Subject: Palletizing cell for our rental fleet

Hello,

We rent packing machines to food firms for their busy season. They now ask for a collaborative palletizing robot cell that takes cartons from their conveyor and stacks them on two pallets, one on each side. We would buy about 200 a year. It should be a middle-priced product, but our units get hard use, so our mechanics must be able to change any drive on site with ordinary tools.

Most cartons are about 400 x 300 and 200 mm high, and none weighs over 10 kg. They stand side by side in closed layers. Pallets are 1,200 x 800 and 1,200 x 1,000 mm, stacked to 2,000 mm including the pallet. The arm is to be rated for 17 kg, gripper and carton together, and the cell should place six cartons a minute. Some customers bring their own gripper, so the tool face must be ISO 9409-1-50-4-M6.

People walk past all day and nobody will put up a fence. Gaps that can crush a hand or an arm must follow ISO 13854. If the mains fails, nothing may sink or drop, the carton included, as long as there is air.

On site there is a 230 V single-phase socket with 16 A, of which you may use 3.5 kW, and compressed air at 0.6 MPa. Halls are dusty and pipes drip: IP 32, please.

A unit moves every few weeks. Our small fork truck carries 600 kg, and on the lorry a cell may take 2.0 x 1.5 m of floor. Parts that come off with hand tools may travel separately.

Regards,
Fleet purchasing

The designer's answer:

**Why the shoulder has to move**

The pallets set the layout. I put a narrow machine between the bays, with its deck edge 400 from the base axis. A pallet lies against that edge and against a crossbeam at the front, so it ends 1,600 out. With the carton's 300 side outward, the centre of the farthest one is then 1,450 out and 428 forward, a radius of 1,512.

Cartons stand in closed layers, so a side clamp has no room and I grip from above with vacuum. Gripper and wrist put the wrist's pitch axis 428 above the carton. For the first layer on a 144 pallet that axis is at 144 + 200 + 428 = 772.

A low fixed arm, with its shoulder at 1,425, lies 575 below the top of a full stack and must climb past the stack's near edge before it can reach over. A tall fixed column with the shoulder at 2,075 clears the stack, but with links of 900 and 1,025 it reaches only √(1,925² - 1,303²) = 1,417 on the first layer, or 1,425 with the tool's 150 side offset. That misses 1,512. So the arm rides on a lift with a stroke of 650. At its lowest working height the shoulder is at 1,575 and the radius on the first layer is 1,756.

Five axes are enough: base, shoulder, elbow, wrist pitch and tool roll. Parallel rods could keep the tool plumb without a pitch motor, but they open and close gaps beside the arm where people walk.

**Torque down the arm**

I estimate 34 kg for the upper arm with its two joints, 12 kg for the forearm and 4 kg for the wrist. Stretched level with 17 kg, the shoulder carries 9.81 x (21 x 1.925 + 12 x 1.5 + 34 x 0.35), about 690 N m. Motor and 160:1 strain wave reducer give 0.8 x 160 x 6.3 = 806. The base takes the same 690 as a tilting moment, and its crossed rollers allow 1,127. Arm and load are some 115 kg m², and the motor's own rotor counts for about 65 more through the gear, so its 806 N m give about 4.5 rad/s².

The elbow is tighter: 9.81 x (21 x 1.025 + 12 x 0.6) = 282 N m against 281 rated and 484 peak. The next reducer size would add its weight at the end of the upper arm, so the forearm's tube is bored thin instead. That takes off 0.53 kg, 0.41 out from the elbow: 282 - 9.81 x 0.53 x 0.41 = 280. It is only 1 to spare on estimated weights, so forearm and wrist must be weighed. The other sums keep the full 12 kg. Until then it passes through level but isn't parked there.

The wrist joints are rated at 56 N m. A load centred 0.5 below the pitch axis would ask 83 if the tool were held level, so the tool stays plumb.

All five joints are cartridges in three sizes: reducer, frameless motor, brake, encoders and drive board, built and tested on the bench. Each goes into its link from the seam and is screwed through the reducer's flange. Four gauges on the spokes of each output disc feel a collision.

At 200 a year the links are sand castings in A356-T6, with only their ends and cap faces milled. A turned 6061 tube lengthens the forearm. Its bore stays 126 wide for 210 of its 283, which leaves a wall of 2.9 at the thinnest. Even the elbow's whole 280 N m would load that with only 8 MPa (on 37,000 mm³). The upper arm's wall is 6. In its closed shank the stress is about 5 MPa (600 N m on 128,000 mm³). The openings under the caps are weaker and need a load test. The caps are ABS mouldings, coloured through, because paint would chip in rental use.

**The lift**

Mast, seat, arm and load come to about 150 kg, or 1,470 N. A 750 W servo drives a 25 x 10 ball screw through a 2:1 belt: 2.39 x 2 x 2π / 0.01 = 3,000 N, and about 2,500 after losses. Two size 20 rails carry four runners, 130 apart in height. The screw stands 0.14 in front of the base axis, so an arm stretched to the rear asks more than one to the front: 690 + 1,470 x 0.14 = 896 N m, or 896 / 0.13 / 2 = 3.4 kN on each. Between rear and side, where side load adds, it is about 4.5, against 17.8 kN.

A belt can break, so a second brake of 6 N m sits on the screw itself, which needs 2.3 to hold. The column is welded first. Then rail grooves, screw support seat and post caps are milled in one clamping, because welding would pull them out of line. The mast is 140 x 140 x 8 tube, welded to its carriage plate on one face; the fatigue life of that weld is still to be tested.

Parked, the seat is 8 above the roof, which would crush a hand. So the lowest 150 of the stroke is only for transport and service, and at work at least 158 stays open. A safety switch trips 5 into that zone, and the lift has to stop within 12, with 141 left. ISO 13854 asks 120 for an arm, and a zone of 130 would leave only 1 more than that.

**Gripper, air and wires**

The foam pad is 400 x 260 and fits the usual carton. Its 96 holes of 18 cover 0.0244 m², so 20 kPa already pulls 490 N. Behind each is a 0.6 metering hole, so that a half-covered pad keeps some vacuum. An open one passes at most 3.4 l/min, and 48 take 160 of the 300 l/min that two ejectors move freely.

Power and bus run through the hollow joints. The air tube can't: the wrist's bore is 10, and an 8 tube leaves no room beside the 3 mm signal cable. It goes outside in a 34 conduit with the vacuum switch's lead, and draws on spare turns in a box on the seat. In the lift, the harness runs in an energy chain of radius 100, 7.7 times its diameter.

**Base, cabinet and transport**

The base is a 20 mm steel deck on box tubes, laser-cut, sawn and welded. Two rails slide into the crossbeam, each held by four M8, and carry laser scanners 1.83 m out. Without them, and the two blocks that the same screws hold, the base measures 1,698 x 1,300. The spines have fork windows of 180 x 60; the spindles of the levelling feet leave about 150 of that width free.

The cabinet and the lift's cover are 1.5 mm sheet, the door 2 mm, all laser-cut and folded where they need it, so they need no tools of their own. A partition keeps the electrics apart from the lift, and a hatch in it reaches rails and screw from the cabinet's door. Round mast and duct the cover's roof leaves a gap of 4, which would let drips in. Two rubber wipers close it, cut 0.5 tight all round. They are glued under the roof, because the parked seat is only 8 above.

Assembly runs upward: base, column, cover, seat, cabinet, then the arm as one piece. Four cartridges have a cap behind their boards. The elbow's has none, so it comes out whole after the forearm is off.

**What holds and what doesn't**

- 17 kg: not shown as a standing load with the forearm level. 280 against 281 N m rests on estimated weights, so forearm and wrist are still to be weighed, and made lighter if they come out heavier. Met in passing with the tool plumb, by the elbow's peak of 484, and at the shoulder (690 against 806) up to 90°/s, where its motor reaches 2,400 rpm. At 120°/s only 600 are left, so the controller must hold a stretched arm to 90.
- 10 kg carton: not shown either. With a gripper of about 6 kg it makes 16, and the elbow needs 280 - 9.81 x 1.025 = 270 of its 281 N m on the same estimates. The gripper must be weighed too.
- Pallets and 2,000 stack: met, 1,756 reach against 1,512, and the shoulder rises to 2,075.
- Six a minute: to be tested. Raising and lowering by 350 takes at least 3.5 s of the 10.
- Tool face: met, for grippers that centre in the 31.5 recess and for those that centre on the standard's 63 rim, which stands 8 out of the 100 flange. The flange's own eight screw bores nick the rim by 1.5, and leave three quarters of its length.
- No fence: missed on the console side. Loaded pallets hide it from the scanners, so two more must watch from the cabinet's rear corners. Their fields are to be worked out, and work at the console will slow the arm. The other sides are to be tested in each hall.
- ISO 13854: met at the seat in normal work, with 158. To be tested after a safety stop, where 141 leaves 21 to spare, and where the arm folds or comes close to the cabinet. Missed under a carton that is being set down, where the gap shuts: the scanners must stop the arm before a hand gets there, and the fields for that are to be worked out.
- Mains failure: met by the brakes' ratings. They hold 1,600, 640 and 100 N m at the joints, against 690, 280 and 83, and 6 at the lift's screw, against 2.3. A bistable valve keeps the vacuum on.
- 3.5 kW: met on ratings; arm, lift and controls take 1,200 + 750 + 240 W before losses. Peaks of arm and lift together would miss it: 48 x 45 + 7,500 x 0.2 + 240 = 3,900 W. The controller must keep them apart, and that is to be tested.
- Air at 0.6 MPa: open. The ejectors' working pressure and air use are to be worked out, with the loss in the 8 tube.
- IP 32: to be tested on the cabinet, on the arm's caps and seals, and on the lift's cover, where the wipers reach 4.5 into the gaps of 4 round mast and duct.
- 600 kg: met on mass. The parts as drawn add up to roughly 525. The fork windows are 925 apart, so the truck's fork spread and load centre are to be tested.
- Lorry floor: met with the rails off and the arm folded. The base takes 1,698 x 1,300 of the 2,000 x 1,500. With the upper arm upright and the elbow at its full 160°, the pad stays within √(351² + 150²) + 239 = 621 of the base axis.
- Drives changed on site: missed at the wrist's pitch joint. The supply lead's contacts pass its 10 bore without their housing, and need an extraction tool to come out again. The others need hex keys, spanners and a hoist for the arm, and the elbow is slow. The pitch joint's board must take that lead in screw terminals, for which it needs room.
- Middle price: not costed. The five reducers will weigh most.

**Open points**

These hold up the release:

- Rear scanners and screw terminals: the model that follows doesn't have them yet.
- The weights of forearm, wrist and gripper, because the arm is to be rated for 17 kg and must carry a 10 kg carton.
- The scanners' fields, because a carton that is being set down can crush a hand.

design.py (build123d, millimetres) builds the pieces and their assembly, and ends with product, the parts list, where each made piece names the folder of its shop programs. Its other words: bodies: what moves as one, the first standing still; joins: how the copies of a body hold; joints: a tree, each at 0 in the pose drawn; stops: copies that meet at the end of a range; couples: gears, screws, belts and cables; cables: drawn only; order: each copy with the way it comes from, and how far; show: about six seconds of the product at work; yearly: how many are made in a year; spec: the ratings, loads, sizes and flows of such a product; drives: what moves each axis; tools: tool points with their payload; unit: two parts of one bought reducer or screw. Part 1 of 5:

FILE: design.py
"""Collaborative palletizing cell: a five-axis arm with a foam vacuum plate, on a lifting column between two pallet bays."""

import math
from collections import namedtuple
from contextlib import contextmanager
from functools import cache, partial
from itertools import accumulate, groupby
from types import SimpleNamespace

from build123d import *


# ---------------------------------------------------------------- Sizes

SEAT_Z, FOOT_H, SHOULDER_H = 1060, 88, 365
UPPER_ARM, FOREARM, FLANGE_DROP = 900, 1025, 132
ARM_X, FOREARM_X, TOOL_X = 266, 10, -150
SHOULDER_SEAM, ELBOW_SEAM, WRIST_SEAM = 137, 140, -86  # x of the three upright seams
SEAM, PILOT = 1, 3  # running gap between two links; depth of the recess that centres an output disc
SHOULDER_ANGLE, ELBOW_ANGLE, TOOL_ANGLE = 14, 107, -25
BASE_R, ELBOW_R, WRIST_R = 103, 80, 52
ARM_R, FOREARM_R = (87, 78), (76, 70, 65, 55)
EXTENSION_FROM, EXTENSION, RING_W, RING_T = 235, 283, 34, 1.5
SPIGOT, SPIGOT_D, SPIGOT_SCREWS = 30, (126, 116), 8
WRIST_MOUTH, WRIST_TOP, TURRET_R, WRIST_WALL = 96, 72, 43, 9
CAP_WALL, CAP_FLOOR = 3, 2.5
GATE_IN, GATE_POCKET = 7, (5, 1)  # a cap is gated on an inner lug, so far from its edge; the link's ledge has a pocket for the vestige
CAP_LAND, WELL_EDGE = 0.9, 0.4  # a cap's tip ends in a land, and the mouths of its screw wells are rounded, so that neither is a feather edge
FOOT_D, FOOT_T, FOOT_PCD, FOOT_BOLTS, FOOT_WALL = 256, 16, 230, 6, 9
FOOT_PLUG_Z, FOOT_SPOT, FOOT_PIN = 36, 2, 8
FIT, CLOSE_FIT, LINK_FIT, GLUE_GAP = 0.04, 0.02, 0.1, 0.05  # play of a turned pilot, of a close one, of one milled in a link, and of a bonded seat
LEAD_IN = 0.5  # chamfer at the mouth of a seat
SLOT_PLAY = 0.6  # a dowel's slot is so much longer than wide

# Gripper
FLANGE_D, ISO_PCD, ISO_PILOT, ISO_RIM, ISO_RIM_H = 100, 50, 31.5, 63, 8  # ISO 9409-1-50-4-M6; the bores of the flange's own screws nick the rim by 1.5
ISO_DEPTH, FLANGE_ROOM, FLANGE_FLOOR, TOOL_POST_PCD = 12, 57, 16, 41  # depth of the pilot; pocket of the tool board, and its screws
STEM_D, STEM_L, STEM_PILOT, STEM_SOCKET, STEM_FLANGE_T, RIM_PCD = 34, 217, 32, 3, 10, 88
STEM_PCD, STEM_PIN_PCD, STEM_PIN = 20, 23, 5  # four M6 and two dowels at each end
BOX_W, BOX_L, BOX_H, BOX_R, BOX_EDGE, BOX_WALL = 260, 400, 52, 16, 5, 5
PLATE_T, FOAM_T, FOAM_HOLE, FOAM_PITCH = 3, 20, 18, 30
GASKET_T, REBATE_W, REBATE_D = 1.5, 6, 1  # the plate bears on the bosses, and squeezes the gasket by a third
METERING_HOLE = 0.6  # passes carton dust, and the vacuum lasts where a carton leaves half of them open
VENT_PORT, KEY_HOLE = 12, 10  # under the release valve; through the foam, to each screw of the plate
EJECTORS, SWITCH_AT = [(-60, -165), (60, -165)], (0, -85)
HOSE_D, HOSE_OFF, HOSE_END, BRACKET_DROP, HOSE_BRACKET_T = 34, 52, 95, 90, 4

# Base
DECK_Z, DECK_T, BEAM_H = 130, 20, 100
DECK_W, DECK_END, TAIL_W, TAIL_END = 800, 590, 400, 880
BEAM_L, BEAM_D, BEAM_Y, BEAM_WALL = 1300, 150, -778, 4
SPINE_W, SPINE_WALL, FORK_Y, OUTRIGGER_Y, OUTRIGGER_W = 50, 3, (-285, 640), 240, 250
RAIL_FROM, RAIL_TO, RAIL_H, RAIL_D, RAIL_WALL = 380, 1886, 80, 40, 4
RAIL_WINDOWS = [(845, 215), (1100, 100), (1300, 100), (1500, 100)]
BRACKET_FROM, BRACKET_Y, BRACKET_T = 1640, -490, 3
BLOCK_X, TAIL_BLOCK_X, BLOCK_SIZE, BLOCK_Z, BLOCK_R = 500, 158, (84, 76, 40), 50, 6
FEET = [(x, y) for x in (-350, 350) for y in (-360, 555)]
RAIL_FOOT_X, END_FOOT, SCANNER_AT, SENSOR_X, BEAM_GLAND_X = 820, (1745, -685), (1832, -660), 483, 355
SENSOR_WINDOW = (80, 42)

# Covers and cabinet
SHEET, ROOF_Z, CABINET_W = 1.5, 1037, 390
FRONT_Y, JOINT_Y, SLOPE_Y, BACK_Y, SLOPE = -454, 128, 525, 872, 29
CORNER_R, EDGE_R, LIP = 35, 12, 30
WIPER_T, WIPER_W, WIPER_TIGHT = 2, 12, 0.5  # under the roof, round mast and duct: thickness, width of the glued band, and how far the free lip reaches into what it wipes
SERVICE_Z, RECESS_X, RECESS_Z, RECESS_D = (136, 432), (8, 162), (150, 424), 80
DOOR_Y, DOOR_Z, DOOR_T, DOOR_GAP = (155, 815), (162, 1005), 2, 3
DOOR_DEPTH, DOOR_LAP, DOOR_SEAL, SEAL_GAP = 20, 12, 6, 4  # the door's folded edge squeezes the seal by a third
LATCH_AT, EXHAUST_AT, FAN_Z, PORT_Z, VENT_CUT = (768, 610), (256, 887), 240, 353, 125
LAMP_X, LAMP_Y, PANEL_HOLE = 133, 390, 22.3
HATCH_AT, HATCH_SIZE, HATCH_LAP = (0, 645), (260, 610), 22  # way to the lift through the partition
GEAR_X, GEAR_Y, GEAR_Z, GEAR_T, DIN_Z, EARTH_AT = 169.5, (200, 760), (200, 820), 4, 700, (785, 260)

# Lift
STROKE, LEAD, MAST, MAST_WALL = 650, 10, 140, 8
MAST_R = 1.5 * MAST_WALL  # the tube's corners
PARKING = 150  # the lowest part of the stroke is for transport and service; the cell works above it, with 158 or more under the seat (ISO 13854: hand 100, arm 120)
STOPPING, TRIP = 12, (1, 2)  # way to stop from full speed; from each end of the stroke to its limit switch
OVERRUN = (TRIP[0] + 1, TRIP[1] + STOPPING)  # from each end of the stroke to its buffers; the lower end is reached only at a creep
GUIDE_X, GUIDE_Y, GUIDE_Z, GUIDE_FIRST, GUIDE_PITCH, GUIDE_SCREWS, RUNNER_Z = 110, -114, (146, 1030), 157, 60, 15, (192, 322)
POST_W, POST_D, POST_WALL, POST_Z, PLATE_12 = 60, 80, 8, (142, 1006), 12
GUIDE_W, RUNNER_W, GROOVE_D, GROOVE_FIT = 20, 44, 2, 0.05  # the rails lie between milled edges, which take the side force
RUNNER_ROOM = 0.4  # the left runners are pushed against the outer edge of their seat before they are screwed tight; the room is on their other side
BUFFER_D, BUFFER, BUFFER_X = 40, 20, (60, 43)  # x of the lower pair, and of the upper
CARRIAGE_Z, CARRIAGE_W, CARRIAGE_T = (POST_Z[0] + BUFFER + OVERRUN[0], 350), 280, 16
HEAD_T, HEAD_PIN, BRIDGE_T, BELT_WAY = 15, 8, 24, 92
SUPPORT_W, SUPPORT_CORNERS, SUPPORT_FLANGE, SUPPORT_D, SUPPORT_SPIGOT, SUPPORT_PCD = 68, 85, 22, 57, 30, 70  # FK20
SUPPORT_NUT, SUPPORT_SHOULDER = 8, 10  # FK20: its lock nut stands out of the spigot, and the screw's shoulder lies inside the flange
TOP_JOURNAL = 20.01  # k5, for the 6004 at the screw's upper end
MAST_HEAD_T, MAST_PIN, MAST_PIN_PITCH = 18, 12, 110
SCREW_BRAKE, SCREW_BRAKE_T, SCREW_BRAKE_PCD, SCREW_HUB_D, BRAKE_SEAT_T = 87, 28, 72, 22, 10
SCREW_Y, BRIDGE_Z, NUT_L, NUT_BLOCK = -140, 182, 64, (130, 90, 40)
BELT_TEETH, BELT_CENTRES, BELT_Z, MOTOR_PLATE_T = (48, 24), 118.5, 139, 8  # HTD 5M, 420 long
SEAT_W, SEAT_Y, SEAT_T, JUNCTION_W, JUNCTION_Y, JUNCTION_H = 270, (-165, 135), 15, 160, (-385, -168), 57
DUCT_Y, DUCT_D, DUCT_L, BUNG_OFF = -335, 45, 713, 6
CHAIN_W, CHAIN_INSIDE, CHAIN_H, CHAIN_R, CHAIN_LINKS, CHAIN_PITCH = 49, 38, 23, 100, 23, 30.5  # energy chain; its radius is 7.7 diameters of the harness
CHAIN_Z, CHAIN_END, CHAIN_OFF, CHAIN_PLATE_T = (665, 293), 30, 8, 4  # where the links leave the fixed and the moving end; length of an end; the fixed end's distance from the cover
LOOP_X = SHEET - CABINET_W / 2 + CHAIN_OFF + CHAIN_H / 2
DUCT_X = LOOP_X + 2 * CHAIN_R + (CHAIN_H - DUCT_D) / 2
CLAMP_Z, LOOP_WAYS = 725, {"harness": (0, 13), "air": (13, 8), "signal": (-12, 4)}  # each with its place along y, and its diameter
RESERVE_AT, RESERVE_R, FITTING_M, FITTING_BORE = (-5, -224), 48, 32, 25  # spare turns of the air tube in the junction box, and their way into the conduit

# Joints
SPACER, SPACER_SUNK, COVER_STEP, COVER_FLANGE, COVER_LIP, READER_T, EFFICIENCY = 5, 1, 2, 4, 1.5, 2.5, 0.8  # a board stands 4 off its cover, and its leads are clipped to 1.6
DISC_SPIGOT, DISC_RELIEF = 2, 1


def joint_size(**given):
    """One size of joint cartridge."""
    j = SimpleNamespace(**given)
    j.face = j.out_z + j.disc_t  # where the next link bears
    j.mouth = j.face - PILOT - SEAM  # end of the housing
    j.input = j.out_z + 1 - j.length
    j.rotor = j.input - j.cup  # shoulder of the magnet ring
    j.stack_end = j.rotor - 2 - j.stack
    j.floor = j.stack_end - j.winding - 1.5
    j.rear = j.floor - 7
    j.brake_end = j.rear - j.brake_t
    j.shaft_end, j.tube_step, j.rings = j.brake_end - 3, j.brake_end - 4.5, j.brake_end - 6.5  # rings: the face of both encoder rings
    j.lid_in = j.rings - 0.5 - READER_T
    j.lid = j.lid_in - COVER_LIP - j.tube_bearing[2]
    j.board = j.lid + SPACER_SUNK - SPACER
    j.reader_pcd, j.tube_end = j.journal + 22, j.tube_bearing[0] - 0.01
    j.dish_d = j.disc_pcd - 2.25 * j.link_m
    j.slot_r = (j.dish_d - j.slot - 1) / 2
    j.slot_span = 180 / j.spokes - math.degrees((j.neck + j.slot) / 2 / j.slot_r)  # from a slot's middle to the centre of its end
    j.hub_r = j.slot_r - j.slot / 2 - 0.5
    j.roots = [(j.hub_r + DISC_RELIEF, j.out_z + DISC_RELIEF), (j.dish_d / 2, j.out_z + j.disc_floor)]  # where the spokes leave hub and rim
    j.rated = min(j.average, round(EFFICIENCY * j.ratio * j.torque))  # what the reducer bears and the motor gives without pause
    return j


LARGE = joint_size(
    name="Large", frame=45, ratio=160, nominal=523, average=819, peak=1147, tilt=1127, grams=(6800, 2000, 860),
    od=195, flange_t=16, pcd=180, screws=18, m=6, screw_l=30, body=160, depth=44, out_z=32, length=85, bore=52, shaft=62,
    out_d=134, out_pilot=80, out_pcd=100, out_n=12, out_m=8, out_l=20, in_d=70, in_pcd=61, in_m=4, in_l=50, cup=2,
    motor=115, stack=38, winding=6.5, air=87, magnet_bore=72, rim=2.8, torque=6.3, rpm=2400, motor_grams=(834, 370, 530),
    casing=140, casing_pcd=128, casing_m=5, casing_l=75, journal=50, bearing=65, shaft_bore=38, lead_r=49, lead_d=10,
    brake=90, brake_t=20, brake_pcd=80, brake_m=4, brake_l=20, holding=10,
    cover=(111, 117), post_pcd=76, post_m=3, post_l=12, tube=(36, 30), tube_press=0.07, tube_bearing=(35, 44, 5), drive="Large",
    disc=168, disc_t=14, disc_floor=9, spokes=12, neck=6, slot=8, root=2.5, disc_pcd=150, link_n=12, link_m=8, link_l=30, link_t=20, link_bore=120, pin=5, ring=22)
MEDIUM = joint_size(
    name="Medium", frame=32, ratio=160, nominal=178, average=281, peak=484, tilt=580, grams=(3060, 900, 400),
    od=147, flange_t=11, pcd=132, screws=12, m=5, screw_l=20, body=115, depth=32.5, out_z=25, length=65.5, bore=36, shaft=44,
    out_d=97, out_pilot=58, out_pcd=72, out_n=12, out_m=5, out_l=16, in_d=54, in_pcd=45, in_m=4, in_l=35, cup=3.5,
    motor=85, stack=23, winding=5.5, air=63, magnet_bore=51, rim=2.2, torque=2.4, rpm=3200, motor_grams=(360, 120, 190),
    casing=108, casing_pcd=98, casing_m=4, casing_l=60, journal=35, bearing=47, shaft_bore=28, lead_r=36, lead_d=8,
    brake=78, brake_t=17, brake_pcd=68, brake_m=4, brake_l=16, holding=4,
    cover=(83, 89), post_pcd=76, post_m=3, post_l=12, tube=(26, 21), tube_press=0.06, tube_bearing=(25, 32, 4), drive="Large",
    disc=122, disc_t=15, disc_floor=8, spokes=12, neck=3.5, slot=6, root=2, disc_pcd=109, link_n=12, link_m=6, link_l=22, link_t=15, link_bore=88, pin=4, ring=18)
SMALL = joint_size(
    name="Small", frame=20, ratio=100, nominal=52, average=64, peak=107, tilt=187, grams=(938, 276, 120),
    od=95, flange_t=8, pcd=84, screws=12, m=3, screw_l=14, body=74, depth=25.5, out_z=19, length=51.5, bore=21, shaft=26,
    out_d=62, out_pilot=33, out_pcd=42, out_n=12, out_m=4, out_l=12, in_d=34, in_pcd=27.5, in_m=3, in_l=25, cup=2.5,
    motor=60, stack=14, winding=4, air=43, magnet_bore=33, rim=1.6, torque=0.7, rpm=4000, motor_grams=(140, 35, 62),
    casing=73, casing_pcd=66.5, casing_m=2.5, casing_l=45, journal=20, bearing=32, shaft_bore=16, lead_r=25.5, lead_d=4,
    brake=48, brake_t=12, brake_pcd=41, brake_m=2.5, brake_l=12, holding=1,
    cover=(57, 61), post_pcd=48, post_m=2.5, post_l=10, tube=(14, 10), tube_press=0.03, tube_bearing=(12, 18, 4), drive="Small",
    disc=78, disc_t=11, disc_floor=6, spokes=8, neck=2.5, slot=4, root=1.5, disc_pcd=68, link_n=8, link_m=4, link_l=16, link_t=12, link_bore=54, pin=3, ring=13)
BOARD_T, BOARD_D = 1.6, {"Large": 108, "Small": 68, "Tool": 50}
GAP_PAD = {"Large": (31, 16, 40), "Small": (19, 12, 26)}  # under the bridge: middle from the axis, width, length
BOARD_NOTCH = {"Large": (44, 10), "Small": (23, 6)}  # way for the motor and brake leads
TERMINAL_PITCH = {"Large": 13.5, "Small": 3}
# Middle of each socket; one that lies has the way of its mouth, and the distance to it
BOARD_PLUGS = {"Large": {"motor": (46, 0), "limb": (-27.5, 16, 90, 9), "tube": (-29.5, -29.5, 45, 9), "wrist": (9, 39.5), "limb link": (-6, 42, 90, 4.5), "tube link": (0, 29, 270, 4.5),
                         "brake": (-10, -48), "encoder": (-13, -41), "gauge": (-24, -3)},
               "Small": {"motor": (28.5, 0), "limb": (-15, 6.5), "tube": (-15, -6.5), "limb link": (-19, 19), "tube link": (-19, -19), "brake": (8, -28.5), "encoder": (-9.5, -26.5), "gauge": (21, -19)},
               "Tool": {"link": (0, 0), "button 1": (18, 0, 0, 2.5), "button 2": (0, 18, 90, 2.5), "socket": (0, -18, 270, 2.5)}}

# Metric threads
PITCH = {2.5: 0.45, 3: 0.5, 4: 0.7, 5: 0.8, 6: 1, 8: 1.25, 10: 1.5, 12: 1.75, 16: 2, 22: 1.5, 32: 1.5}
CORE = {2.5: 2.05, 3: 2.5, 4: 3.3, 5: 4.2, 6: 5, 8: 6.8, 10: 8.5, 12: 10.2, 16: 14, 22: 20.5}
CLEAR = {2.5: 2.9, 3: 3.4, 4: 4.5, 5: 5.5, 6: 6.6, 8: 9, 10: 11, 12: 13.5}
FINE = 1  # pitch of the M8 ports
SINK = {4: 9.2, 6: 13.7}
HEAD = {2.5: 4.5, 3: 5.5, 4: 7, 5: 8.5, 6: 10, 8: 13, 10: 16, 12: 18}

# ---------------------------------------------------------------- Features that many pieces share

X, Y, Z = Vector(1, 0, 0), Vector(0, 1, 0), Vector(0, 0, 1)
UP, DOWN = (Align.CENTER, Align.CENTER, Align.MIN), (Align.CENTER, Align.CENTER, Align.MAX)
HALF = CABINET_W / 2
Bore = namedtuple("Bore", "kind at way d depth")  # kind: drill, spot (flat floor), sink, ream, tap (blind), thread (through), fine (through)
HOLES = {}  # the machined holes of each made piece
DowelSlots = namedtuple("DowelSlots", "plane points width depth")  # each points at the origin of its plane


def level(z, way=1):
    """A level plane that looks up or down."""
    return Plane((0, 0, z), X, Z * way)


def facing(origin, way):
    """An upright plane that looks that way, with its y upward."""
    return Plane(origin, Z.cross(way), way)


def circle(d, n, start=0):
    return [(d / 2 * math.cos(a), d / 2 * math.sin(a)) for a in (math.radians(start + 360 * k / n) for k in range(n))]


def grid(w, h, at=(0, 0), nx=2, ny=2):
    return [(at[0] + w * (i - (nx - 1) / 2), at[1] + h * (k - (ny - 1) / 2)) for i in range(nx) for k in range(ny)]


def bores(kind, plane, points, d, depth):
    return [Bore(kind, plane.from_local_coords((x, y, 0)), -plane.z_dir, d, depth) for x, y in points]


def sunk(plane, points, m, through, depth):
    """Counterbored holes for cap screws."""
    return bores("spot", plane, points, HEAD[m] + 1, depth) + bores("drill", plane.offset(-depth), points, CLEAR[m], through - depth)


def countersunk(plane, points, m, through):
    """For ISO 10642 screws, whose heads lie just under the face."""
    return bores("sink", plane, points, SINK[m], (SINK[m] - CLEAR[m]) / 2) + bores("drill", plane, points, CLEAR[m], through)


def drill(holes):
    """Cuts holes into the part that is being built. Threads are plain; a blind one has the tap's run-out under it."""
    for (kind, d, depth), some in groupby(holes, lambda h: (h.kind, h.d, h.depth)):
        with Locations([Plane(h.at, z_dir=-h.way).location for h in some]):
            if kind == "sink":
                Cone(d / 2 - depth, d / 2, depth, align=DOWN, mode=Mode.SUBTRACT)
            else:
                Cylinder(d / 2, depth, align=DOWN, mode=Mode.SUBTRACT)
            if kind == "tap":
                Cylinder(CORE[d] / 2, depth + 2 * PITCH[d], align=DOWN, mode=Mode.SUBTRACT)
            if kind == "ream":
                Cone(d / 2 - LEAD_IN, d / 2 + LEAD_IN, 2 * LEAD_IN, align=DOWN, mode=Mode.SUBTRACT)


def dowel_slots(slots):
    """Cuts slots that hold their dowels across, and leave them free toward the piece's axis."""
    for width, depth, taper in ((slots.width, slots.depth, 0), (slots.width + 2 * LEAD_IN, LEAD_IN, 45)):
        with BuildSketch(slots.plane) as outline:
            for x, y in slots.points:
                with Locations((x, y)):
                    SlotCenterToCenter(SLOT_PLAY, width, rotation=math.degrees(math.atan2(y, x)))
        extrude(outline.sketch, depth, -slots.plane.z_dir, taper=taper, mode=Mode.SUBTRACT)


def broken(profile):
    """The corners of a half section (r, z), with a chamfer where a third number gives one."""
    out = []
    for before, p, after in zip(profile[-1:] + profile, profile, profile[1:] + profile[:1]):
        if len(p) == 2:
            out.append(p)
        else:
            out += [tuple(p[i] + (q[i] - p[i]) * p[2] / math.dist(p[:2], q[:2]) for i in (0, 1)) for q in (before, after)]
    return out


def half_section(profile):
    return Face(Wire.make_polygon([(r, 0, z) for r, z in broken(profile)]))


def turned(profile, holes=()):
    with BuildPart() as piece:
        revolve(half_section(profile), Axis.Z)
        drill(holes)
    return piece.part


def sleeve(inner, outer, z0, z1, edge=0):
    """Half section of a plain ring, by its diameters."""
    corners = [(inner / 2, z0), (outer / 2, z0), (outer / 2, z1), (inner / 2, z1)]
    return [(*p, edge) if edge and p[0] else p for p in corners]


def block(xs, ys, zs, mode=Mode.ADD):
    """A box between limits, in the part that is being built."""
    with Locations(tuple(sum(v) / 2 for v in (xs, ys, zs))):
        Box(*(abs(b - a) for a, b in (xs, ys, zs)), mode=mode)


def about(middle, size):
    return middle - size / 2, middle + size / 2


def folded(plane, points, t, r):
    """Section of folded sheet, from the line through the middle of its thickness; r is the inner radius."""
    with BuildSketch(plane) as cut:
        with BuildLine():
            FilletPolyline(*points, radius=r + t / 2)
        trace(line_width=t)
    return cut.sketch


def box_section(plane, w, h, wall):
    with BuildSketch(plane) as cut:
        RectangleRounded(w, h, 1.5 * wall)
        RectangleRounded(w - 2 * wall, h - 2 * wall, 0.5 * wall, mode=Mode.SUBTRACT)
    return cut.sketch


# ---------------------------------------------------------------- Standard parts

def cap_screw(m, length):
    with BuildPart() as screw:
        revolve(half_section([(0, -length), (m / 2, -length, 0.12 * m), (m / 2, 0), (HEAD[m] / 2, 0), (HEAD[m] / 2, m, 0.08 * m), (0, m)]), Axis.Z)
        with BuildSketch(level(m)):
            RegularPolygon(0.4 * m, 6, major_radius=False)
        extrude(amount=-m / 2, mode=Mode.SUBTRACT)
    return screw.part


def button_screw(m, length):
    r, h = {4: 3.8, 5: 4.75, 6: 5.25}[m], 0.55 * m
    with BuildPart() as screw:
        revolve(half_section([(0, -length), (m / 2, -length, 0.12 * m), (m / 2, 0), (r, 0), (r, 0.15 * h), (0.8 * r, 0.6 * h), (0.42 * r, h), (0, h)]), Axis.Z)
        with BuildSketch(level(h)):
            RegularPolygon(0.3 * m, 6, major_radius=False)
        extrude(amount=-0.6 * h, mode=Mode.SUBTRACT)
    return screw.part


def sunk_screw(m, length):
    with BuildPart() as screw:
        revolve(half_section([(0, -length), (m / 2, -length, 0.1 * m), (m / 2, -0.62 * m), (1.12 * m, 0), (0, 0)]), Axis.Z)
        with BuildSketch():
            RegularPolygon(0.32 * m, 6, major_radius=False)
        extrude(amount=-0.44 * m, mode=Mode.SUBTRACT)
    return screw.part


def nut(m, flats, height):
    with BuildPart() as piece:
        with BuildSketch():
            RegularPolygon(flats / 2, 6, major_radius=False)
            Circle(m / 2, mode=Mode.SUBTRACT)
        extrude(amount=height)
    return piece.part


def lock_nut():
    with BuildPart() as piece:
        add(nut(6, 10, 5.2))
        revolve(half_section([(3, 5.2), (4.7, 5.2), (4.7, 7, 0.7), (3, 7)]), Axis.Z)
    return piece.part


def dowel(d):
    return turned(sleeve(0, d, 0, 2 * d, 0.3))


# ---------------------------------------------------------------- Joint cartridges: all of them

def reducer_threads(j):
    """Tapped holes of the reducer: in its cover, its output and its input shaft."""
    return (bores("thread", level(-j.depth, -1), circle(j.casing_pcd, 6, 30), j.casing_m, j.casing_l + j.rear + COVER_STEP - COVER_FLANGE + j.depth + 1.5),
            bores("thread", level(j.out_z), circle(j.out_pcd, j.out_n), j.out_m, j.out_l - j.disc_floor + 1.5),
            bores("thread", level(j.input, -1), circle(j.in_pcd, 6), j.in_m, j.in_l + j.stack_end - j.input - 0.5))


def flange_screws(j):
    return circle(j.pcd, j.screws, 180 / j.screws)


def reducer_housing(j):
    """Circular spline, input cover and the outer ring of the crossed roller bearing."""
    run, top, spigot = 0.45, j.out_z - 3, -j.depth - 2
    return turned([(j.in_d / 2 + run, spigot), (j.motor / 2, spigot, 0.5), (j.motor / 2, -j.depth), (j.body / 2, -j.depth, 0.8), (j.body / 2, 0),
                   (j.od / 2, 0, 0.5), (j.od / 2, j.flange_t, 0.5), (j.body / 2, j.flange_t), (j.body / 2, top, 0.8), (j.out_d / 2 + run, top), (j.out_d / 2 + run, 2),
                   (j.shaft / 2 + run, 2), (j.shaft / 2 + run, j.input + 12 + run), (j.in_d / 2 + run, j.input + 12 + run)],
                  bores("drill", level(j.flange_t), flange_screws(j), CLEAR[j.m], j.flange_t) + reducer_threads(j)[0])


def reducer_output(j):
    bore, recess = j.shaft / 2 + 0.45, j.out_z - DISC_SPIGOT - 0.5
    return turned([(bore, 2.3), (j.out_d / 2, 2.3, 0.5), (j.out_d / 2, j.out_z, 0.5), (j.out_pilot / 2, j.out_z, 0.4), (j.out_pilot / 2, recess), (bore, recess)], reducer_threads(j)[1])


def reducer_input(j):
    top = j.out_z - DISC_SPIGOT - 1
    return turned([(j.bore / 2, j.input), (j.in_d / 2, j.input, 0.4), (j.in_d / 2, j.input + 12), (j.shaft / 2, j.input + 12), (j.shaft / 2, top), (j.bore / 2, top)], reducer_threads(j)[2])


def stator(j):
    with BuildPart() as stack:
        revolve(half_section(sleeve(j.air, j.motor, j.stack_end, j.stack_end + j.stack, 0.4)), Axis.Z)
        with Locations(level(j.stack_end)), PolarLocations(j.air / 2, 24):
            Box(2.4, 1.2, j.stack, align=UP, mode=Mode.SUBTRACT)  # slot mouths
    return stack.part


def windings(j):
    """The end turns on both sides of the stack."""
    with BuildPart() as coils:
        for z in (j.stack_end - j.winding, j.stack_end + j.stack):
            revolve(half_section(sleeve(j.air + 2.6, j.motor - 2 * j.rim - 2, z, z + j.winding, 1)), Axis.Z)
    return coils.part


def magnet_ring(j):
    with BuildPart() as ring:
        revolve(half_section(sleeve(j.magnet_bore, j.air - 1.2, j.stack_end - 2, j.rotor, 0.4)), Axis.Z)
        with Locations(level(j.rotor)), PolarLocations(j.air / 2 - 0.6, 20):
            Box(4, 0.6, j.stack + 4, align=DOWN, mode=Mode.SUBTRACT)  # between the magnets
    return ring.part


def casing_profile(j):
    """The bearing is bonded in its seat, where the shaft has centred it; the step at the rear pilots the cover."""
    seat, step, bearing, pilot = (j.motor + GLUE_GAP) / 2, j.motor / 2 - j.rim, (j.bearing + GLUE_GAP) / 2, (j.cover[0] - FIT) / 2
    return [(seat, -j.depth, 0.5), (j.casing / 2, -j.depth, 0.5), (j.casing / 2, j.rear + COVER_STEP, 0.3), (pilot, j.rear + COVER_STEP), (pilot, j.rear, 0.4), (bearing, j.rear, 0.4),
            (bearing, j.floor), (step, j.floor), (step, j.stack_end), (seat, j.stack_end)]


def cover_profile(j):
    """A cup over brake and encoders. Its floor carries the cable tube's bonded bearing, the reader and the board, whose heat it takes."""
    inner, outer, flange, seat = j.cover[0] / 2, j.cover[1] / 2, j.rear + COVER_STEP, (j.tube_bearing[1] + CLOSE_FIT) / 2
    return [(inner, flange, 0.4), (j.casing / 2, flange, 0.3), (j.casing / 2, flange - COVER_FLANGE, 0.3), (outer, flange - COVER_FLANGE), (outer, j.lid, 0.5), (seat, j.lid, 0.3),
            (seat, j.lid_in - COVER_LIP), (cover_lip(j) / 2, j.lid_in - COVER_LIP), (cover_lip(j) / 2, j.lid_in, 0.3), (inner, j.lid_in)]


def cover_lip(j):
    return j.tube_bearing[1] - 2


def shaft_profile(j):
    """A cup over the reducer's input, the magnet seat, then one journal for bearing, brake and encoder ring."""
    cup, seat, journal, end = (j.in_d + CLOSE_FIT) / 2, (j.magnet_bore - GLUE_GAP) / 2, j.journal / 2 + 0.005, j.shaft_end
    collar = (j.in_pcd - HEAD[j.in_m]) / 2 - 0.25
    return [(cup, j.input + 3, 0.3), (seat + 3, j.input + 3, 0.3), (seat + 3, j.rotor), (seat, j.rotor), (seat, j.stack_end - 2, 0.3), (collar, j.stack_end - 2), (collar, j.floor),
            (journal, j.floor), (journal, end, 0.4), (j.shaft_bore / 2, end, 0.3), (j.shaft_bore / 2, j.input), (cup, j.input)]


def shaft_flat(j):
    """Distance from the axis to the flat that drives the brake disc."""
    return j.journal / 2 - 0.04 * j.journal


def rotor_shaft(j):
    with BuildPart() as shaft:
        revolve(half_section(shaft_profile(j)), Axis.Z)
        block((shaft_flat(j), j.journal), about(0, j.journal), (j.board, j.rear - 0.5), Mode.SUBTRACT)
        drill(HOLES[f"{j.name} rotor shaft"])
    return shaft.part


def disc_profile(j):
    """Dished output disc. Only its hub bears on the reducer: spokes and rim stand clear of it."""
    tube, spigot, (at_hub, at_rim) = (j.tube_end - j.tube_press) / 2, (j.out_pilot - FIT) / 2, j.roots
    end, clear, floor = j.out_z - DISC_SPIGOT, j.out_z + DISC_RELIEF, j.out_z + j.disc_floor
    return [(tube, end, 0.3), (spigot, end, 0.4), (spigot, j.out_z), (j.hub_r, j.out_z), at_hub, (j.disc / 2, clear, 0.5), (j.disc / 2, j.face, 0.8), (j.dish_d / 2, j.face, 0.4),
            at_rim, (tube, floor, 0.3)]


def output_disc(j):
    """All torque goes through the necks between the slots, whose gauges read about 400 microstrain at the rated torque.
    The tilting moment bends the spokes to and fro, so their roots are rounded."""
    with BuildPart() as disc:
        revolve(half_section(disc_profile(j)), Axis.Z)
        fillet([e for e in disc.edges().filter_by(GeomType.CIRCLE) if any(math.dist((e.radius, e.arc_center.Z), p) < 0.01 for p in j.roots)], j.root)
        with BuildSketch(level(j.out_z)), PolarLocations(0, j.spokes):
            SlotArc(Edge.make_circle(j.slot_r, start_angle=-j.slot_span, end_angle=j.slot_span), j.slot)
        extrude(amount=j.disc_floor + j.root, mode=Mode.SUBTRACT)
        drill(HOLES[f"{j.name} output disc"])
    return disc.part


def link_screws(j):
    return circle(j.disc_pcd, j.link_n, 180 / j.link_n)


def board_posts(j):
    return circle(j.post_pcd, 3, 60)


def tube_profile(j):
    """Turned down at both ends: one is pressed into the disc, the other carries the encoder ring and runs in the cover's bearing."""
    (outer, bore), end, low, high = j.tube, j.tube_end / 2, j.board - BOARD_T, j.out_z + j.disc_floor
    return [(bore / 2, low), (end, low, 0.3), (end, j.tube_step), (outer / 2, j.tube_step), (outer / 2, j.out_z - DISC_SPIGOT), (end, j.out_z - DISC_SPIGOT), (end, high, 0.3), (bore / 2, high)]


def brake_body(j):
    """Coil, springs, armature and friction plate, round the room of the disc."""
    hub, room, mid = j.journal / 2 + 3.5, j.brake_pcd / 2 - j.brake_m - 0.5, j.rear - 4
    return turned([(hub, j.rear), (j.brake / 2, j.rear, 0.5), (j.brake / 2, j.brake_end, 0.5), (hub, j.brake_end), (hub, mid - 1.7), (room, mid - 1.7), (room, mid + 1.7), (hub, mid + 1.7)],
                  sunk(level(j.brake_end, -1), circle(j.brake_pcd, 3), j.brake_m, j.brake_t, j.brake_t - j.brake_l + 1.5 * j.brake_m + (j is SMALL))
                  + bores("drill", level(j.rear), [(0, j.lead_r)], j.lead_d + 1, j.brake_t))


def brake_disc(j):
    mid = j.rear - 4
    with BuildPart() as disc:
        revolve(half_section(sleeve(0, j.journal + 6, j.brake_end, j.rear - 0.5)), Axis.Z)
        revolve(half_section(sleeve(0, j.brake_pcd - 2 * j.brake_m - 2, mid - 1.5, mid + 1.5)), Axis.Z)
        with BuildSketch(level(j.rear)):
            Circle((j.journal + GLUE_GAP) / 2)
            with Locations((shaft_flat(j) + 0.03 + j.journal / 2, 0)):
                Rectangle(j.journal, j.journal, mode=Mode.SUBTRACT)
        extrude(amount=-j.brake_t, mode=Mode.SUBTRACT)
    return disc.part


def bearing_ring(j, outer):
    race = (j.bearing - j.journal) / 3
    return turned(sleeve(j.bearing - 2 * race + 0.5, j.bearing, j.rear, j.floor, 0.3) if outer else sleeve(j.journal, j.journal + race + 0.1, j.rear, j.floor, 0.3))


def tube_bearing_ring(j, outer):
    bore, od, width = j.tube_bearing
    race = round((od - bore) / 2.5, 1)
    return turned(sleeve(bore + race + 0.4, od, j.lid, j.lid + width, 0.2) if outer else sleeve(bore, bore + race, j.lid, j.lid + width, 0.2))


def motor_ring(j):
    """Its lip stops on the shaft's end; its track stands round the output ring."""
    r, lip = (j.journal + 0.01 + CLOSE_FIT) / 2, j.shaft_bore / 2 + 0.5
    return turned([(r, j.brake_end - 0.5), (r + 7.5, j.brake_end - 0.5), (r + 7.5, j.rings), (r + 2, j.rings), (r + 2, j.shaft_end - 1), (lip, j.shaft_end - 1), (lip, j.shaft_end), (r, j.shaft_end)])


def output_ring(j):
    return turned(sleeve(j.tube_end + CLOSE_FIT, j.journal + 1, j.rings, j.tube_step))


def reader(j):
    """A disc with a reading head for each ring, and a spigot that centres it in the cover."""
    bore, spigot, rim, face = j.tube_bearing[0] / 2 + 0.5, (cover_lip(j) - FIT) / 2, j.reader_pcd / 2 + 3, j.lid_in + READER_T
    return turned([(bore, j.lid_in - 1), (spigot, j.lid_in - 1, 0.2), (spigot, j.lid_in), (rim, j.lid_in), (rim, face), (bore, face)],
                  bores("drill", level(face), circle(j.reader_pcd, 3), CLEAR[2.5], READER_T) + bores("drill", level(face), [(0, j.lead_r)], j.lead_d + 1, READER_T)
                  + bores("drill", level(face), board_posts(j), j.post_m + 1, READER_T))


def spacer(m):
    return turned(sleeve(m + 0.2, 2 * m, 0, SPACER))


def spacer_seats(plane, points, m, kind, depth):
    return bores("spot", plane, points, 2 * m + 0.1, SPACER_SUNK) + bores(kind, plane.offset(-SPACER_SUNK), points, m, depth - SPACER_SUNK)


def gap_pad(name):
    """As it is free: the board squeezes it by a fifth."""
    middle, w, length = GAP_PAD[name]
    with BuildPart() as pad:
        block(about(middle, w), about(0, length), (0, SPACER))
    return pad.part


def gauge_ring(j):
    floor = j.out_z + j.disc_floor
    with BuildPart() as foil:
        revolve(half_section(sleeve(2 * j.slot_r - j.slot, j.dish_d - 2 * j.root, floor, floor + 0.3)), Axis.Z)
        with Locations(level(floor)), PolarLocations(j.slot_r, 4, 180 / j.spokes):
            Box(j.slot / 2 - 0.5, j.neck - 0.5, 0.9, align=UP)
    return foil.part


def lip_seal(j):
    """As it is free: its rim is tight in the link's mouth, and its lip on the output disc."""
    rim, lip, top = j.od / 2 + 0.6, j.disc / 2 - 0.4, j.mouth
    return turned([(rim, top), (rim, top - 6, 0.5), (rim - 2, top - 6), (rim - 2, top - 2), (lip + 2.5, top - 2), (lip + 2, top - 5.5), (lip, top - 4.5), (lip + 0.8, top)])


def drive_board(j):
    """Bare board; its parts look to the rear of the cartridge."""
    with BuildPart() as board:
        with BuildSketch():
            Circle(BOARD_D[j.name] / 2)
            Circle(j.tube_bearing[0] / 2 + 1, mode=Mode.SUBTRACT)
            with Locations(board_posts(j)):
                Circle(j.post_m / 2 + 0.1, mode=Mode.SUBTRACT)
            with Locations((0, -BOARD_D[j.name] / 2)):
                SlotOverall(*BOARD_NOTCH[j.name], rotation=90, mode=Mode.SUBTRACT)
        extrude(amount=BOARD_T)
    return board.part


for j in (LARGE, MEDIUM, SMALL):
    casing_screws, lead_way, step, lid = circle(j.casing_pcd, 6, 30), [(0, -j.lead_r)], level(j.rear + COVER_STEP, -1), level(j.lid, -1)
    HOLES[f"{j.name} motor casing"] = (bores("drill", step, casing_screws, CLEAR[j.casing_m], -j.rear - COVER_STEP - j.depth)
                                       + bores("thread", level(j.rear, -1), circle(j.brake_pcd, 3), j.brake_m, 7) + bores("drill", level(j.rear, -1), lead_way, j.lead_d, 7))
    HOLES[f"{j.name} rear cover"] = (bores("drill", step.offset(COVER_FLANGE), casing_screws, CLEAR[j.casing_m], COVER_FLANGE) + bores("drill", lid, lead_way, j.lead_d + 1, j.lid_in - j.lid)
                                     + bores("thread", lid, circle(j.reader_pcd, 3), 2.5, j.lid_in - j.lid) + spacer_seats(lid, board_posts(j), j.post_m, "thread", j.lid_in - j.lid))
    HOLES[f"{j.name} rotor shaft"] = bores("drill", level(j.stack_end - 2, -1), circle(j.in_pcd, 6), CLEAR[j.in_m], j.input - j.stack_end + 2)
    HOLES[f"{j.name} output disc"] = (bores("drill", level(j.out_z + j.disc_floor), circle(j.out_pcd, j.out_n), CLEAR[j.out_m], j.disc_floor)
                                      + bores("thread", level(j.face), link_screws(j), j.link_m, j.disc_t - DISC_RELIEF)
                                      + bores("ream", level(j.face), [(j.disc_pcd / 2, 0)], j.pin, j.pin + 1))


def make_large_motor_casing():
    return turned(casing_profile(LARGE), HOLES["Large motor casing"])


def make_large_rotor_shaft():
    return rotor_shaft(LARGE)


def make_large_output_disc():
    return output_disc(LARGE)


def make_large_cable_tube():
    return turned(tube_profile(LARGE))


def make_large_rear_cover():
    return turned(cover_profile(LARGE), HOLES["Large rear cover"])


def make_medium_motor_casing():
    return turned(casing_profile(MEDIUM), HOLES["Medium motor casing"])


def make_medium_rotor_shaft():
    return rotor_shaft(MEDIUM)


def make_medium_output_disc():
    return output_disc(MEDIUM)


def make_medium_cable_tube():
    return turned(tube_profile(MEDIUM))


def make_medium_rear_cover():
    return turned(cover_profile(MEDIUM), HOLES["Medium rear cover"])


def make_small_motor_casing():
    return turned(casing_profile(SMALL), HOLES["Small motor casing"])


def make_small_rotor_shaft():
    return rotor_shaft(SMALL)


def make_small_output_disc():
    return output_disc(SMALL)


def make_small_cable_tube():
    return turned(tube_profile(SMALL))


def make_small_rear_cover():
    return turned(cover_profile(SMALL), HOLES["Small rear cover"])


def make_large_drive_board():
    return drive_board(LARGE)


def make_small_drive_board():
    return drive_board(SMALL)


# ---------------------------------------------------------------- The arm's skin
# A link lies in its own XY plane: X runs along the drum to the seam, Y along the limb. Z is the pull of its mould.
# A row is one section: a point on the throat side, a point on the heel side, and the half width.

def bend(seam, drum, limb, heel, throat, wall):
    """Rows from the seam round the corner. throat: length of the inner blend along the drum and along the limb."""
    a, b, t, u, h = drum - wall, limb - wall, throat[0] + wall, throat[1] + wall, heel - wall
    return [(seam, a, seam, -a, a), ((seam + b + t) / 2, a, 0.75 * seam, -a, a), (b + t, a, 1.6 * h + 12 - b, -a, a), (b, a, -b, -a, a),
            (b, a + 1.4 * u, -b, 2 * h - a, (a + b) / 2), (b, a + 2 * u, -b, a + 1.4 * u, b)]


def round_at(y, r):
    return r, y, -r, y, r


def spans(rows):
    """The rows three by three: each span starts and ends midway between two rows, so that the skin is smooth."""
    joints = [rows[0], *([(u + v) / 2 for u, v in zip(a, b)] for a, b in zip(rows[1:-2], rows[2:-1])), rows[-1]]
    return list(zip(joints, rows[1:], joints[1:]))


def skin(rows):
    """A smooth solid with elliptical sections, guided by the rows."""
    weights = [1, 1 / 3, 1 / 3, 1]

    def half(r, side):
        return [(r[0], r[1], 0), (r[0], r[1], 2 * side * r[4]), (r[2], r[3], 2 * side * r[4]), (r[2], r[3], 0)]

    faces = [Face.make_bezier_surface([half(r, side) for r in span], [weights] * 3) for span in spans(rows) for side in (1, -1)]
    ends = [Face(Wire([Edge.make_bezier(*half(r, side), weights=weights) for side in (1, -1)])) for r in (rows[0], rows[-1])]
    return Solid(Shell(faces + ends)).fix()


SHOULDER_DROP = SHOULDER_H - FOOT_H - SEAM
ARM_SEAMS = ARM_X - SHOULDER_SEAM - SEAM, ARM_X - ELBOW_SEAM - SEAM
FOREARM_L = FOREARM - EXTENSION_FROM - EXTENSION
WRIST_STUB = WRIST_SEAM - SEAM - TOOL_X


def shoulder_rows(wall):
    return bend(SHOULDER_SEAM, BASE_R, BASE_R, 75, (22, 30), wall) + [round_at(y, BASE_R - wall) for y in (200, SHOULDER_DROP)]


def upper_arm_rows(wall):
    top = bend(ARM_SEAMS[1], ELBOW_R, ARM_R[1], 66, (34, 20), wall)
    shank = [round_at(y, r - wall) for y, r in ((200, ARM_R[0]), (260, ARM_R[0]), (680, ARM_R[1]), (740, ARM_R[1]))]
    return bend(ARM_SEAMS[0], BASE_R, ARM_R[0], 82, (28, 30), wall) + shank + [(a, UPPER_ARM - b, c, UPPER_ARM - d, w) for a, b, c, d, w in top[::-1]]


def elbow_rows(wall):
    return bend(ELBOW_SEAM - FOREARM_X, ELBOW_R, FOREARM_R[0], 76, (40, 40), wall) + [round_at(y, FOREARM_R[1] - wall) for y in (215, EXTENSION_FROM)]


def forearm_rows(wall):
    shank = [round_at(y, r - wall) for y, r in ((135, FOREARM_R[3]), (200, FOREARM_R[3]), (470, FOREARM_R[2]), (FOREARM_L, FOREARM_R[2]))]
    return bend(FOREARM_X - WRIST_SEAM, WRIST_R, FOREARM_R[3], 38, (26, 26), wall) + shank


def wrist_body(wall):
    with BuildPart() as tee:
        with Locations(Plane((0, WRIST_MOUTH, 0), Z, -Y)):
            Cylinder(WRIST_R - wall, WRIST_MOUTH + WRIST_TOP, align=UP)
        with Locations(Plane((0, 0, 0), -Y, X)):
            Cylinder(WRIST_R - wall - 1.5, WRIST_STUB, align=UP)
    return tee.part


# An end of a link: "seat" takes a cartridge, "flange" is screwed to an output disc, "spigot" enters the extension. Its plane looks outward.
End = namedtuple("End", "kind plane size radius")
# cut: the slanted plane of the cap, from x on the drum's back to y on the limb's
Link = namedtuple("Link", "name rows wall ends cut rim screws")


def drum_end(kind, x, size, radius, y=0):
    return End(kind, Plane((x, y, 0), Z, X), size, radius)


def limb_end(kind, y, size, radius):
    return End(kind, Plane((0, y, 0), Z, Y), size, radius)


def slant(x, drum, limb, y):
    start, stop = Vector(x, -drum), Vector(-limb, y)
    return Plane((start + stop) / 2, stop - start, Z.cross(stop - start))


SHOULDER_LINK = Link("Shoulder housing", shoulder_rows, 6, (limb_end("seat", SHOULDER_DROP, LARGE, BASE_R), drum_end("flange", SHOULDER_SEAM, LARGE, BASE_R)), slant(58, BASE_R, BASE_R, 128), 15, 8)
ARM_LINK = Link("Upper arm", upper_arm_rows, 6, (drum_end("seat", ARM_SEAMS[0], LARGE, BASE_R), drum_end("seat", ARM_SEAMS[1], MEDIUM, ELBOW_R, UPPER_ARM)), slant(44, BASE_R, ARM_R[0], 124), 15, 10)
ELBOW_LINK = Link("Elbow housing", elbow_rows, 5.5, (drum_end("flange", ELBOW_SEAM - FOREARM_X, MEDIUM, ELBOW_R), limb_end("spigot", EXTENSION_FROM, SPIGOT_D[0], FOREARM_R[1])), slant(26, ELBOW_R, FOREARM_R[0], 128), 14, 8)
FOREARM_LINK = Link("Forearm", forearm_rows, 5, (drum_end("seat", FOREARM_X - WRIST_SEAM, SMALL, WRIST_R), limb_end("spigot", FOREARM_L, SPIGOT_D[1], FOREARM_R[2])), slant(12, WRIST_R, FOREARM_R[3], 134), 12, 6)
WRIST_LINK = Link("Wrist housing", None, WRIST_WALL, (limb_end("seat", WRIST_MOUTH, SMALL, WRIST_R), drum_end("flange", WRIST_STUB, SMALL, WRIST_R)), slant(WRIST_R + 2, WRIST_R, WRIST_R, 50), 0, 4)
STOCK, RIM_T, CAP_SCREW_IN = 3, 12, 7.5  # machining stock on the castings; thickness of the rim; cap screws from the edge


def body_of(link, wall=0):
    return skin(link.rows(wall)) if link.rows else wrist_body(wall)


def cap_outline(link, inset, n, start=0.0):
    """n points at even steps round the cap's edge, moved inward, in the plane of the cut."""
    side = []
    for span in spans(link.rows(0))[:7]:
        for t in (k / 200 for k in range(200)):
            r = [(1 - t) ** 2 * a + 2 * t * (1 - t) * b + t * t * c for a, b, c in zip(*span)]
            throat, heel = (link.cut.to_local_coords(Vector(*p)) for p in (r[:2], r[2:4]))
            if heel.Z > 0:
                f = throat.Z / (throat.Z - heel.Z)
                side.append(Vector(throat.X + f * (heel.X - throat.X), 2 * r[4] * math.sqrt(f * (1 - f))))
    edge = Wire.make_polygon([Vector(side[0].X - 0.3), *side[::4], Vector(side[-1].X + 0.3), *(Vector(p.X, -p.Y) for p in side[::4][::-1])])
    places = [(k + start) / n for k in range(n)]
    return [tuple(edge @ s + (edge @ ((s + 0.01) % 1) - edge @ ((s - 0.01) % 1)).normalized().cross(Z) * inset)[:2] for s in places]


@cache
def cap_screws(name):
    return [(round(x, 1), round(y, 1)) for x, y in cap_outline(LINKS[name], CAP_SCREW_IN, LINKS[name].screws, 0.5)]


def cap_gate(link):
    return round(cap_outline(link, GATE_IN, 1)[0][0]), 0


def cap_opening(link, inset=0):
    return link.cut * Face(Wire([Edge.make_spline([Vector(p) for p in cap_outline(link, link.rim + inset, 24)], periodic=True)]))

def end_as_cast(end, reach):
    """Half sections at one end: of the metal that thickens the wall there, and of the core that runs through it and reach beyond."""
    j = end.size
    if end.kind == "seat":
        length, ramp, bore = j.mouth + j.ring, 10, j.body / 2 - STOCK
        mouth = [(j.od / 2 - STOCK, reach), (j.od / 2 - STOCK, STOCK - j.mouth, 2), (bore, STOCK - j.mouth)]
    elif end.kind == "flange":
        length, ramp, bore = j.link_t + 2, 3, j.link_bore / 2 - STOCK
        mouth = [(bore, reach)]
    else:
        length, ramp, bore = 6, 14, j / 2 - 8
        mouth = [(bore, SPIGOT + reach)]
    return [(0, 5), (end.radius, 5), (end.radius, -length - ramp), (bore, -length), (0, -length)], [(0, mouth[0][1]), *mouth, (bore, -length - 1), (0, -length - 1)]


def end_as_machined(end):
    """Half section of what the mill takes out of an end."""
    j = end.size
    if end.kind == "seat":
        mouth, bore = j.od / 2 + 0.5, (j.body + LINK_FIT) / 2
        return [(0, 1), (mouth + 2, 1), (mouth + 2, 0), (mouth, 0, LEAD_IN), (mouth, -j.mouth), (bore, -j.mouth, LEAD_IN), (bore, -j.mouth - j.ring - 3), (0, -j.mouth - j.ring - 3)]
    pilot, back = (j.disc + LINK_FIT) / 2, (j.disc_pcd + HEAD[j.link_m]) / 2 + 1.5
    return [(0, 1), (pilot + 2, 1), (pilot + 2, 0), (pilot, 0, LEAD_IN), (pilot, -PILOT), (j.link_bore / 2, -PILOT), (j.link_bore / 2, -j.link_t), (back, -j.link_t), (back, -j.link_t - 8), (0, -j.link_t - 8)]


def end_holes(end):
    j = end.size
    if end.kind == "seat":
        return bores("tap", end.plane.offset(-j.mouth), flange_screws(j), j.m, j.screw_l - j.flange_t + 1.6 * PITCH[j.m])
    if end.kind == "flange":
        floor = end.plane.offset(-PILOT)
        return bores("drill", floor, link_screws(j), CLEAR[j.link_m], j.link_t - PILOT) + bores("ream", floor, [(j.disc_pcd / 2, 0)], j.pin + 0.02, j.pin + 1)
    ways = [end.plane.x_dir * x + end.plane.y_dir * y for x, y in circle(2, SPIGOT_SCREWS, 22.5)]
    return [Bore("thread", end.plane.origin + end.plane.z_dir * RING_W / 2 + w * j / 2, -w, 6, 9) for w in ways]


TURRET = Plane((0, 0, 0), X, -Y)  # the wrist cap's own frame, in its housing
LEDGE = Plane(TURRET.location.inverse() * WRIST_LINK.cut.location)
TURRET_SCREWS, TURRET_BOSS = [p for a in (70, 135, -70, -135) for p in circle(97, 1, a)], 7


def on_ledge(x):
    return LEDGE.origin.Z - (x - LEDGE.origin.X) * LEDGE.z_dir.X / LEDGE.z_dir.Z


def link_holes(link):
    holes = [h for end in link.ends for h in end_holes(end)]
    if link.rows:
        return holes + bores("tap", link.cut, cap_screws(link.name), 3, 6.5) + bores("spot", link.cut, [cap_gate(link)], *GATE_POCKET)
    for x, y in TURRET_SCREWS:
        holes += bores("spot", TURRET.offset(on_ledge(x) + 3), [(x, y)], 4, 5) + bores("tap", TURRET.offset(on_ledge(x) - 2), [(x, y)], 3, 8)
    return holes


def link_room(link, reach=1):
    """The hollow of a casting, which is also its core."""
    with BuildPart() as room:
        add(body_of(link, link.wall))
        split(bisect_by=link.cut.offset(-RIM_T if link.rim else reach), keep=Keep.BOTTOM)
        for end in link.ends:
            add(end.plane * turned(end_as_cast(end, reach)[0]), mode=Mode.SUBTRACT)
        for end in link.ends:
            add(end.plane * turned(end_as_cast(end, reach)[1]))
        if link.rim:
            extrude(Pos(link.cut.z_dir * reach) * cap_opening(link), reach + RIM_T + 2, -link.cut.z_dir)
    return room.part


def link_casting(link):
    with BuildPart() as casting:
        add(body_of(link))
        split(bisect_by=link.cut, keep=Keep.BOTTOM)
        for end in link.ends:
            if end.kind == "spigot":
                add(end.plane * turned([(0, -1), ((end.size - LINK_FIT) / 2, -1), ((end.size - LINK_FIT) / 2, SPIGOT, LEAD_IN), (0, SPIGOT)]))
        add(link_room(link), mode=Mode.SUBTRACT)
        for end in link.ends:
            if end.kind != "spigot":
                add(end.plane * turned(end_as_machined(end)), mode=Mode.SUBTRACT)
        drill(link_holes(link))
    return casting.part


LINKS = {link.name: link for link in (SHOULDER_LINK, ARM_LINK, ELBOW_LINK, FOREARM_LINK, WRIST_LINK)}


def make_shoulder_housing():
    return link_casting(SHOULDER_LINK)


def make_upper_arm():
    return link_casting(ARM_LINK)


def make_elbow_housing():
    return link_casting(ELBOW_LINK)


def make_forearm():
    return link_casting(FOREARM_LINK)


def make_wrist_housing():
    return link_casting(WRIST_LINK)


def cap(link):
    """The corner that the slanted cut takes off a link, hollow, with a boss for each screw and a lug for the gate."""
    trim = CAP_LAND * abs(link.cut.x_dir.Y / link.cut.x_dir.X)
    with BuildPart() as cover:
        add(link.cut.to_local_coords(body_of(link)))
        split(bisect_by=Plane.XY, keep=Keep.TOP)
        with BuildPart(mode=Mode.SUBTRACT):
            add(link.cut.to_local_coords(body_of(link, CAP_WALL)))
            split(bisect_by=level(-1), keep=Keep.TOP)
            with Locations(level(-2)), Locations(cap_screws(link.name)):
                Cone(5.5, 6.5, 72, align=UP, mode=Mode.SUBTRACT)
            with BuildSketch(level(-1)), Locations(cap_gate(link)):
                SlotCenterPoint((-GATE_IN / 2, 0), (0, 0), CAP_WALL)
            extrude(amount=25, taper=-1, mode=Mode.SUBTRACT)
        with Locations(level(CAP_FLOOR)), Locations(cap_screws(link.name)):
            Cone(3.2, 4, 70, align=UP, mode=Mode.SUBTRACT)
            Cylinder(CLEAR[3] / 2, CAP_FLOOR, align=DOWN, mode=Mode.SUBTRACT)
        wells = [f for f in cover.faces().filter_by(GeomType.CONE) if abs(f.vertices().sort_by(Axis.Z)[0].Z - CAP_FLOOR) < 0.01]
        fillet([e for f in wells for e in f.edges().filter_by(GeomType.BSPLINE)], WELL_EDGE)
        with BuildSketch(level(-1)):  # trims the tip, and passes wide of the flanks
            with BuildLine():
                Spline([(x - trim, 1.03 * y) for x, y in cap_outline(link, 0, 36)], periodic=True)
            make_face()
        extrude(amount=2 * BASE_R, mode=Mode.INTERSECT)
    return cover.part


def make_shoulder_cap():
    return cap(SHOULDER_LINK)


def make_arm_cap():
    return cap(ARM_LINK)


def make_elbow_cap():
    return cap(ELBOW_LINK)


def make_forearm_cap():
    return cap(FOREARM_LINK)


def turret(wall):
    with BuildPart() as drum:
        with Locations(level(WRIST_TOP - wall)):
            Cone(TURRET_R + 2 - wall, TURRET_R - 0.5 - wall, 140, align=DOWN)
        fillet(drum.edges().filter_by(GeomType.CIRCLE), 7 - wall)
    return drum.part


def make_wrist_cap():
    """A turret on a slanted ledge, with four bosses."""
    with BuildPart() as cover:
        for rise, r in ((0, WRIST_R), (5, WRIST_R - 0.2)):
            with BuildSketch(Plane((0, 0, on_ledge(0) + rise), Y, LEDGE.z_dir)):
                Ellipse(r, r / LEDGE.z_dir.Z)
        loft()
        add(turret(0))
        fillet(cover.edges(Select.NEW).sort_by_distance((0, 0, WRIST_TOP))[0], CAP_WALL / 2)  # root of the turret
        with Locations([(x, y, on_ledge(x) + TURRET_BOSS) for x, y in TURRET_SCREWS]):
            Cone(3.6, 3.4, 12, align=DOWN)
            Cone(2.9, 3.2, 20, align=UP, mode=Mode.SUBTRACT)
            Cylinder(CLEAR[3] / 2, 12, align=DOWN, mode=Mode.SUBTRACT)
        add(turret(CAP_WALL), mode=Mode.SUBTRACT)
        split(bisect_by=LEDGE, keep=Keep.TOP)
        seat = cover.faces().filter_by(LEDGE).sort_by(Axis(LEDGE.origin, LEDGE.z_dir))[0]
        fillet(max(seat.inner_wires(), key=lambda mouth: mouth.length).edges(), CAP_WALL + 1)  # keeps the wall even round the root
    return cover.part


# Foot: a ribbed drum on a round flange, open below
FOOT_END = End("flange", level(FOOT_H), LARGE, BASE_R)
FOOT_SCREWS, FOOT_PINS = circle(FOOT_PCD, FOOT_BOLTS), circle(FOOT_PCD, 2, 90)
FOOT_PLUG = facing((0, -BASE_R + 2, FOOT_PLUG_Z), -Y)
FOOT_OUTSIDE = [(0, 0), (FOOT_D / 2, 0), (FOOT_D / 2 - 0.5, FOOT_T, 2), (BASE_R, FOOT_T, 3), (BASE_R - 2, FOOT_H), (0, FOOT_H)]
FOOT_INSIDE = [(0, -STOCK), (BASE_R - FOOT_WALL, -STOCK), (BASE_R - FOOT_WALL - 2, FOOT_H - LARGE.link_t - 2, 4), (0, FOOT_H - LARGE.link_t - 2)]
HOLES["Foot"] = (end_holes(FOOT_END) + bores("drill", level(FOOT_T), FOOT_SCREWS, CLEAR[10], FOOT_T) + bores("spot", level(FOOT_T), FOOT_SCREWS, HEAD[10] + 1, FOOT_SPOT)
                 + bores("spot", FOOT_PLUG.offset(3), [(0, 0)], 30, 4) + bores("thread", FOOT_PLUG.offset(-1), [(0, 0)], 22, 11)
                 + bores("ream", level(0, -1), FOOT_PINS[:1], FOOT_PIN + 0.02, FOOT_PIN + 1))
FOOT_SLOT = DowelSlots(level(0, -1), FOOT_PINS[1:], FOOT_PIN + FIT, FOOT_PIN + 1)  # one dowel places the foot, the other clocks it


def foot_as_cast():
    with BuildPart() as foot:
        revolve(half_section(FOOT_OUTSIDE), Axis.Z)
        for x, y in circle(2, 2 * FOOT_BOLTS, 15):
            for r, t, z in ((FOOT_D / 2 - 5, 10, FOOT_T - 1), (BASE_R - 3, 6, FOOT_H - 12)):
                with BuildSketch(Plane((0, 0, z), (x, y, 0), Z)):
                    with Locations((FOOT_D / 4, 0)):
                        Rectangle(r - FOOT_D / 4, t, align=(Align.MIN, Align.CENTER))
            loft()
        revolve(half_section(FOOT_INSIDE), Axis.Z, mode=Mode.SUBTRACT)
    return foot.part


def make_foot():
    with BuildPart() as foot:
        add(foot_as_cast())
        add(FOOT_END.plane * turned(end_as_machined(FOOT_END)), mode=Mode.SUBTRACT)
        drill(HOLES["Foot"])
        dowel_slots(FOOT_SLOT)
    return foot.part


# Extension: a tapered tube between elbow and forearm; the blue rings hide its screws
EXTENSION_PROFILE = [(SPIGOT_D[0] / 2, 0, 0.8), (FOREARM_R[1] - RING_T, 0), (FOREARM_R[1] - RING_T, RING_W), (FOREARM_R[1], RING_W), (FOREARM_R[2], EXTENSION - RING_W), (FOREARM_R[2] - RING_T, EXTENSION - RING_W),
                     (FOREARM_R[2] - RING_T, EXTENSION), (SPIGOT_D[1] / 2, EXTENSION, 0.8), (SPIGOT_D[1] / 2, 245), (SPIGOT_D[0] / 2, 210)]
EXTENSION_SCREWS = [Bore("sink", Vector(x, y) * (r - RING_T) + Z * z, -Vector(x, y), 14.4, 4)
                    for r, z in ((FOREARM_R[1], RING_W / 2), (FOREARM_R[2], EXTENSION - RING_W / 2)) for x, y in circle(2, SPIGOT_SCREWS, 22.5)]
HOLES["Extension"] = EXTENSION_SCREWS + [h._replace(kind="drill", d=CLEAR[6], depth=7) for h in EXTENSION_SCREWS]


def make_extension():
    return turned(EXTENSION_PROFILE, HOLES["Extension"])
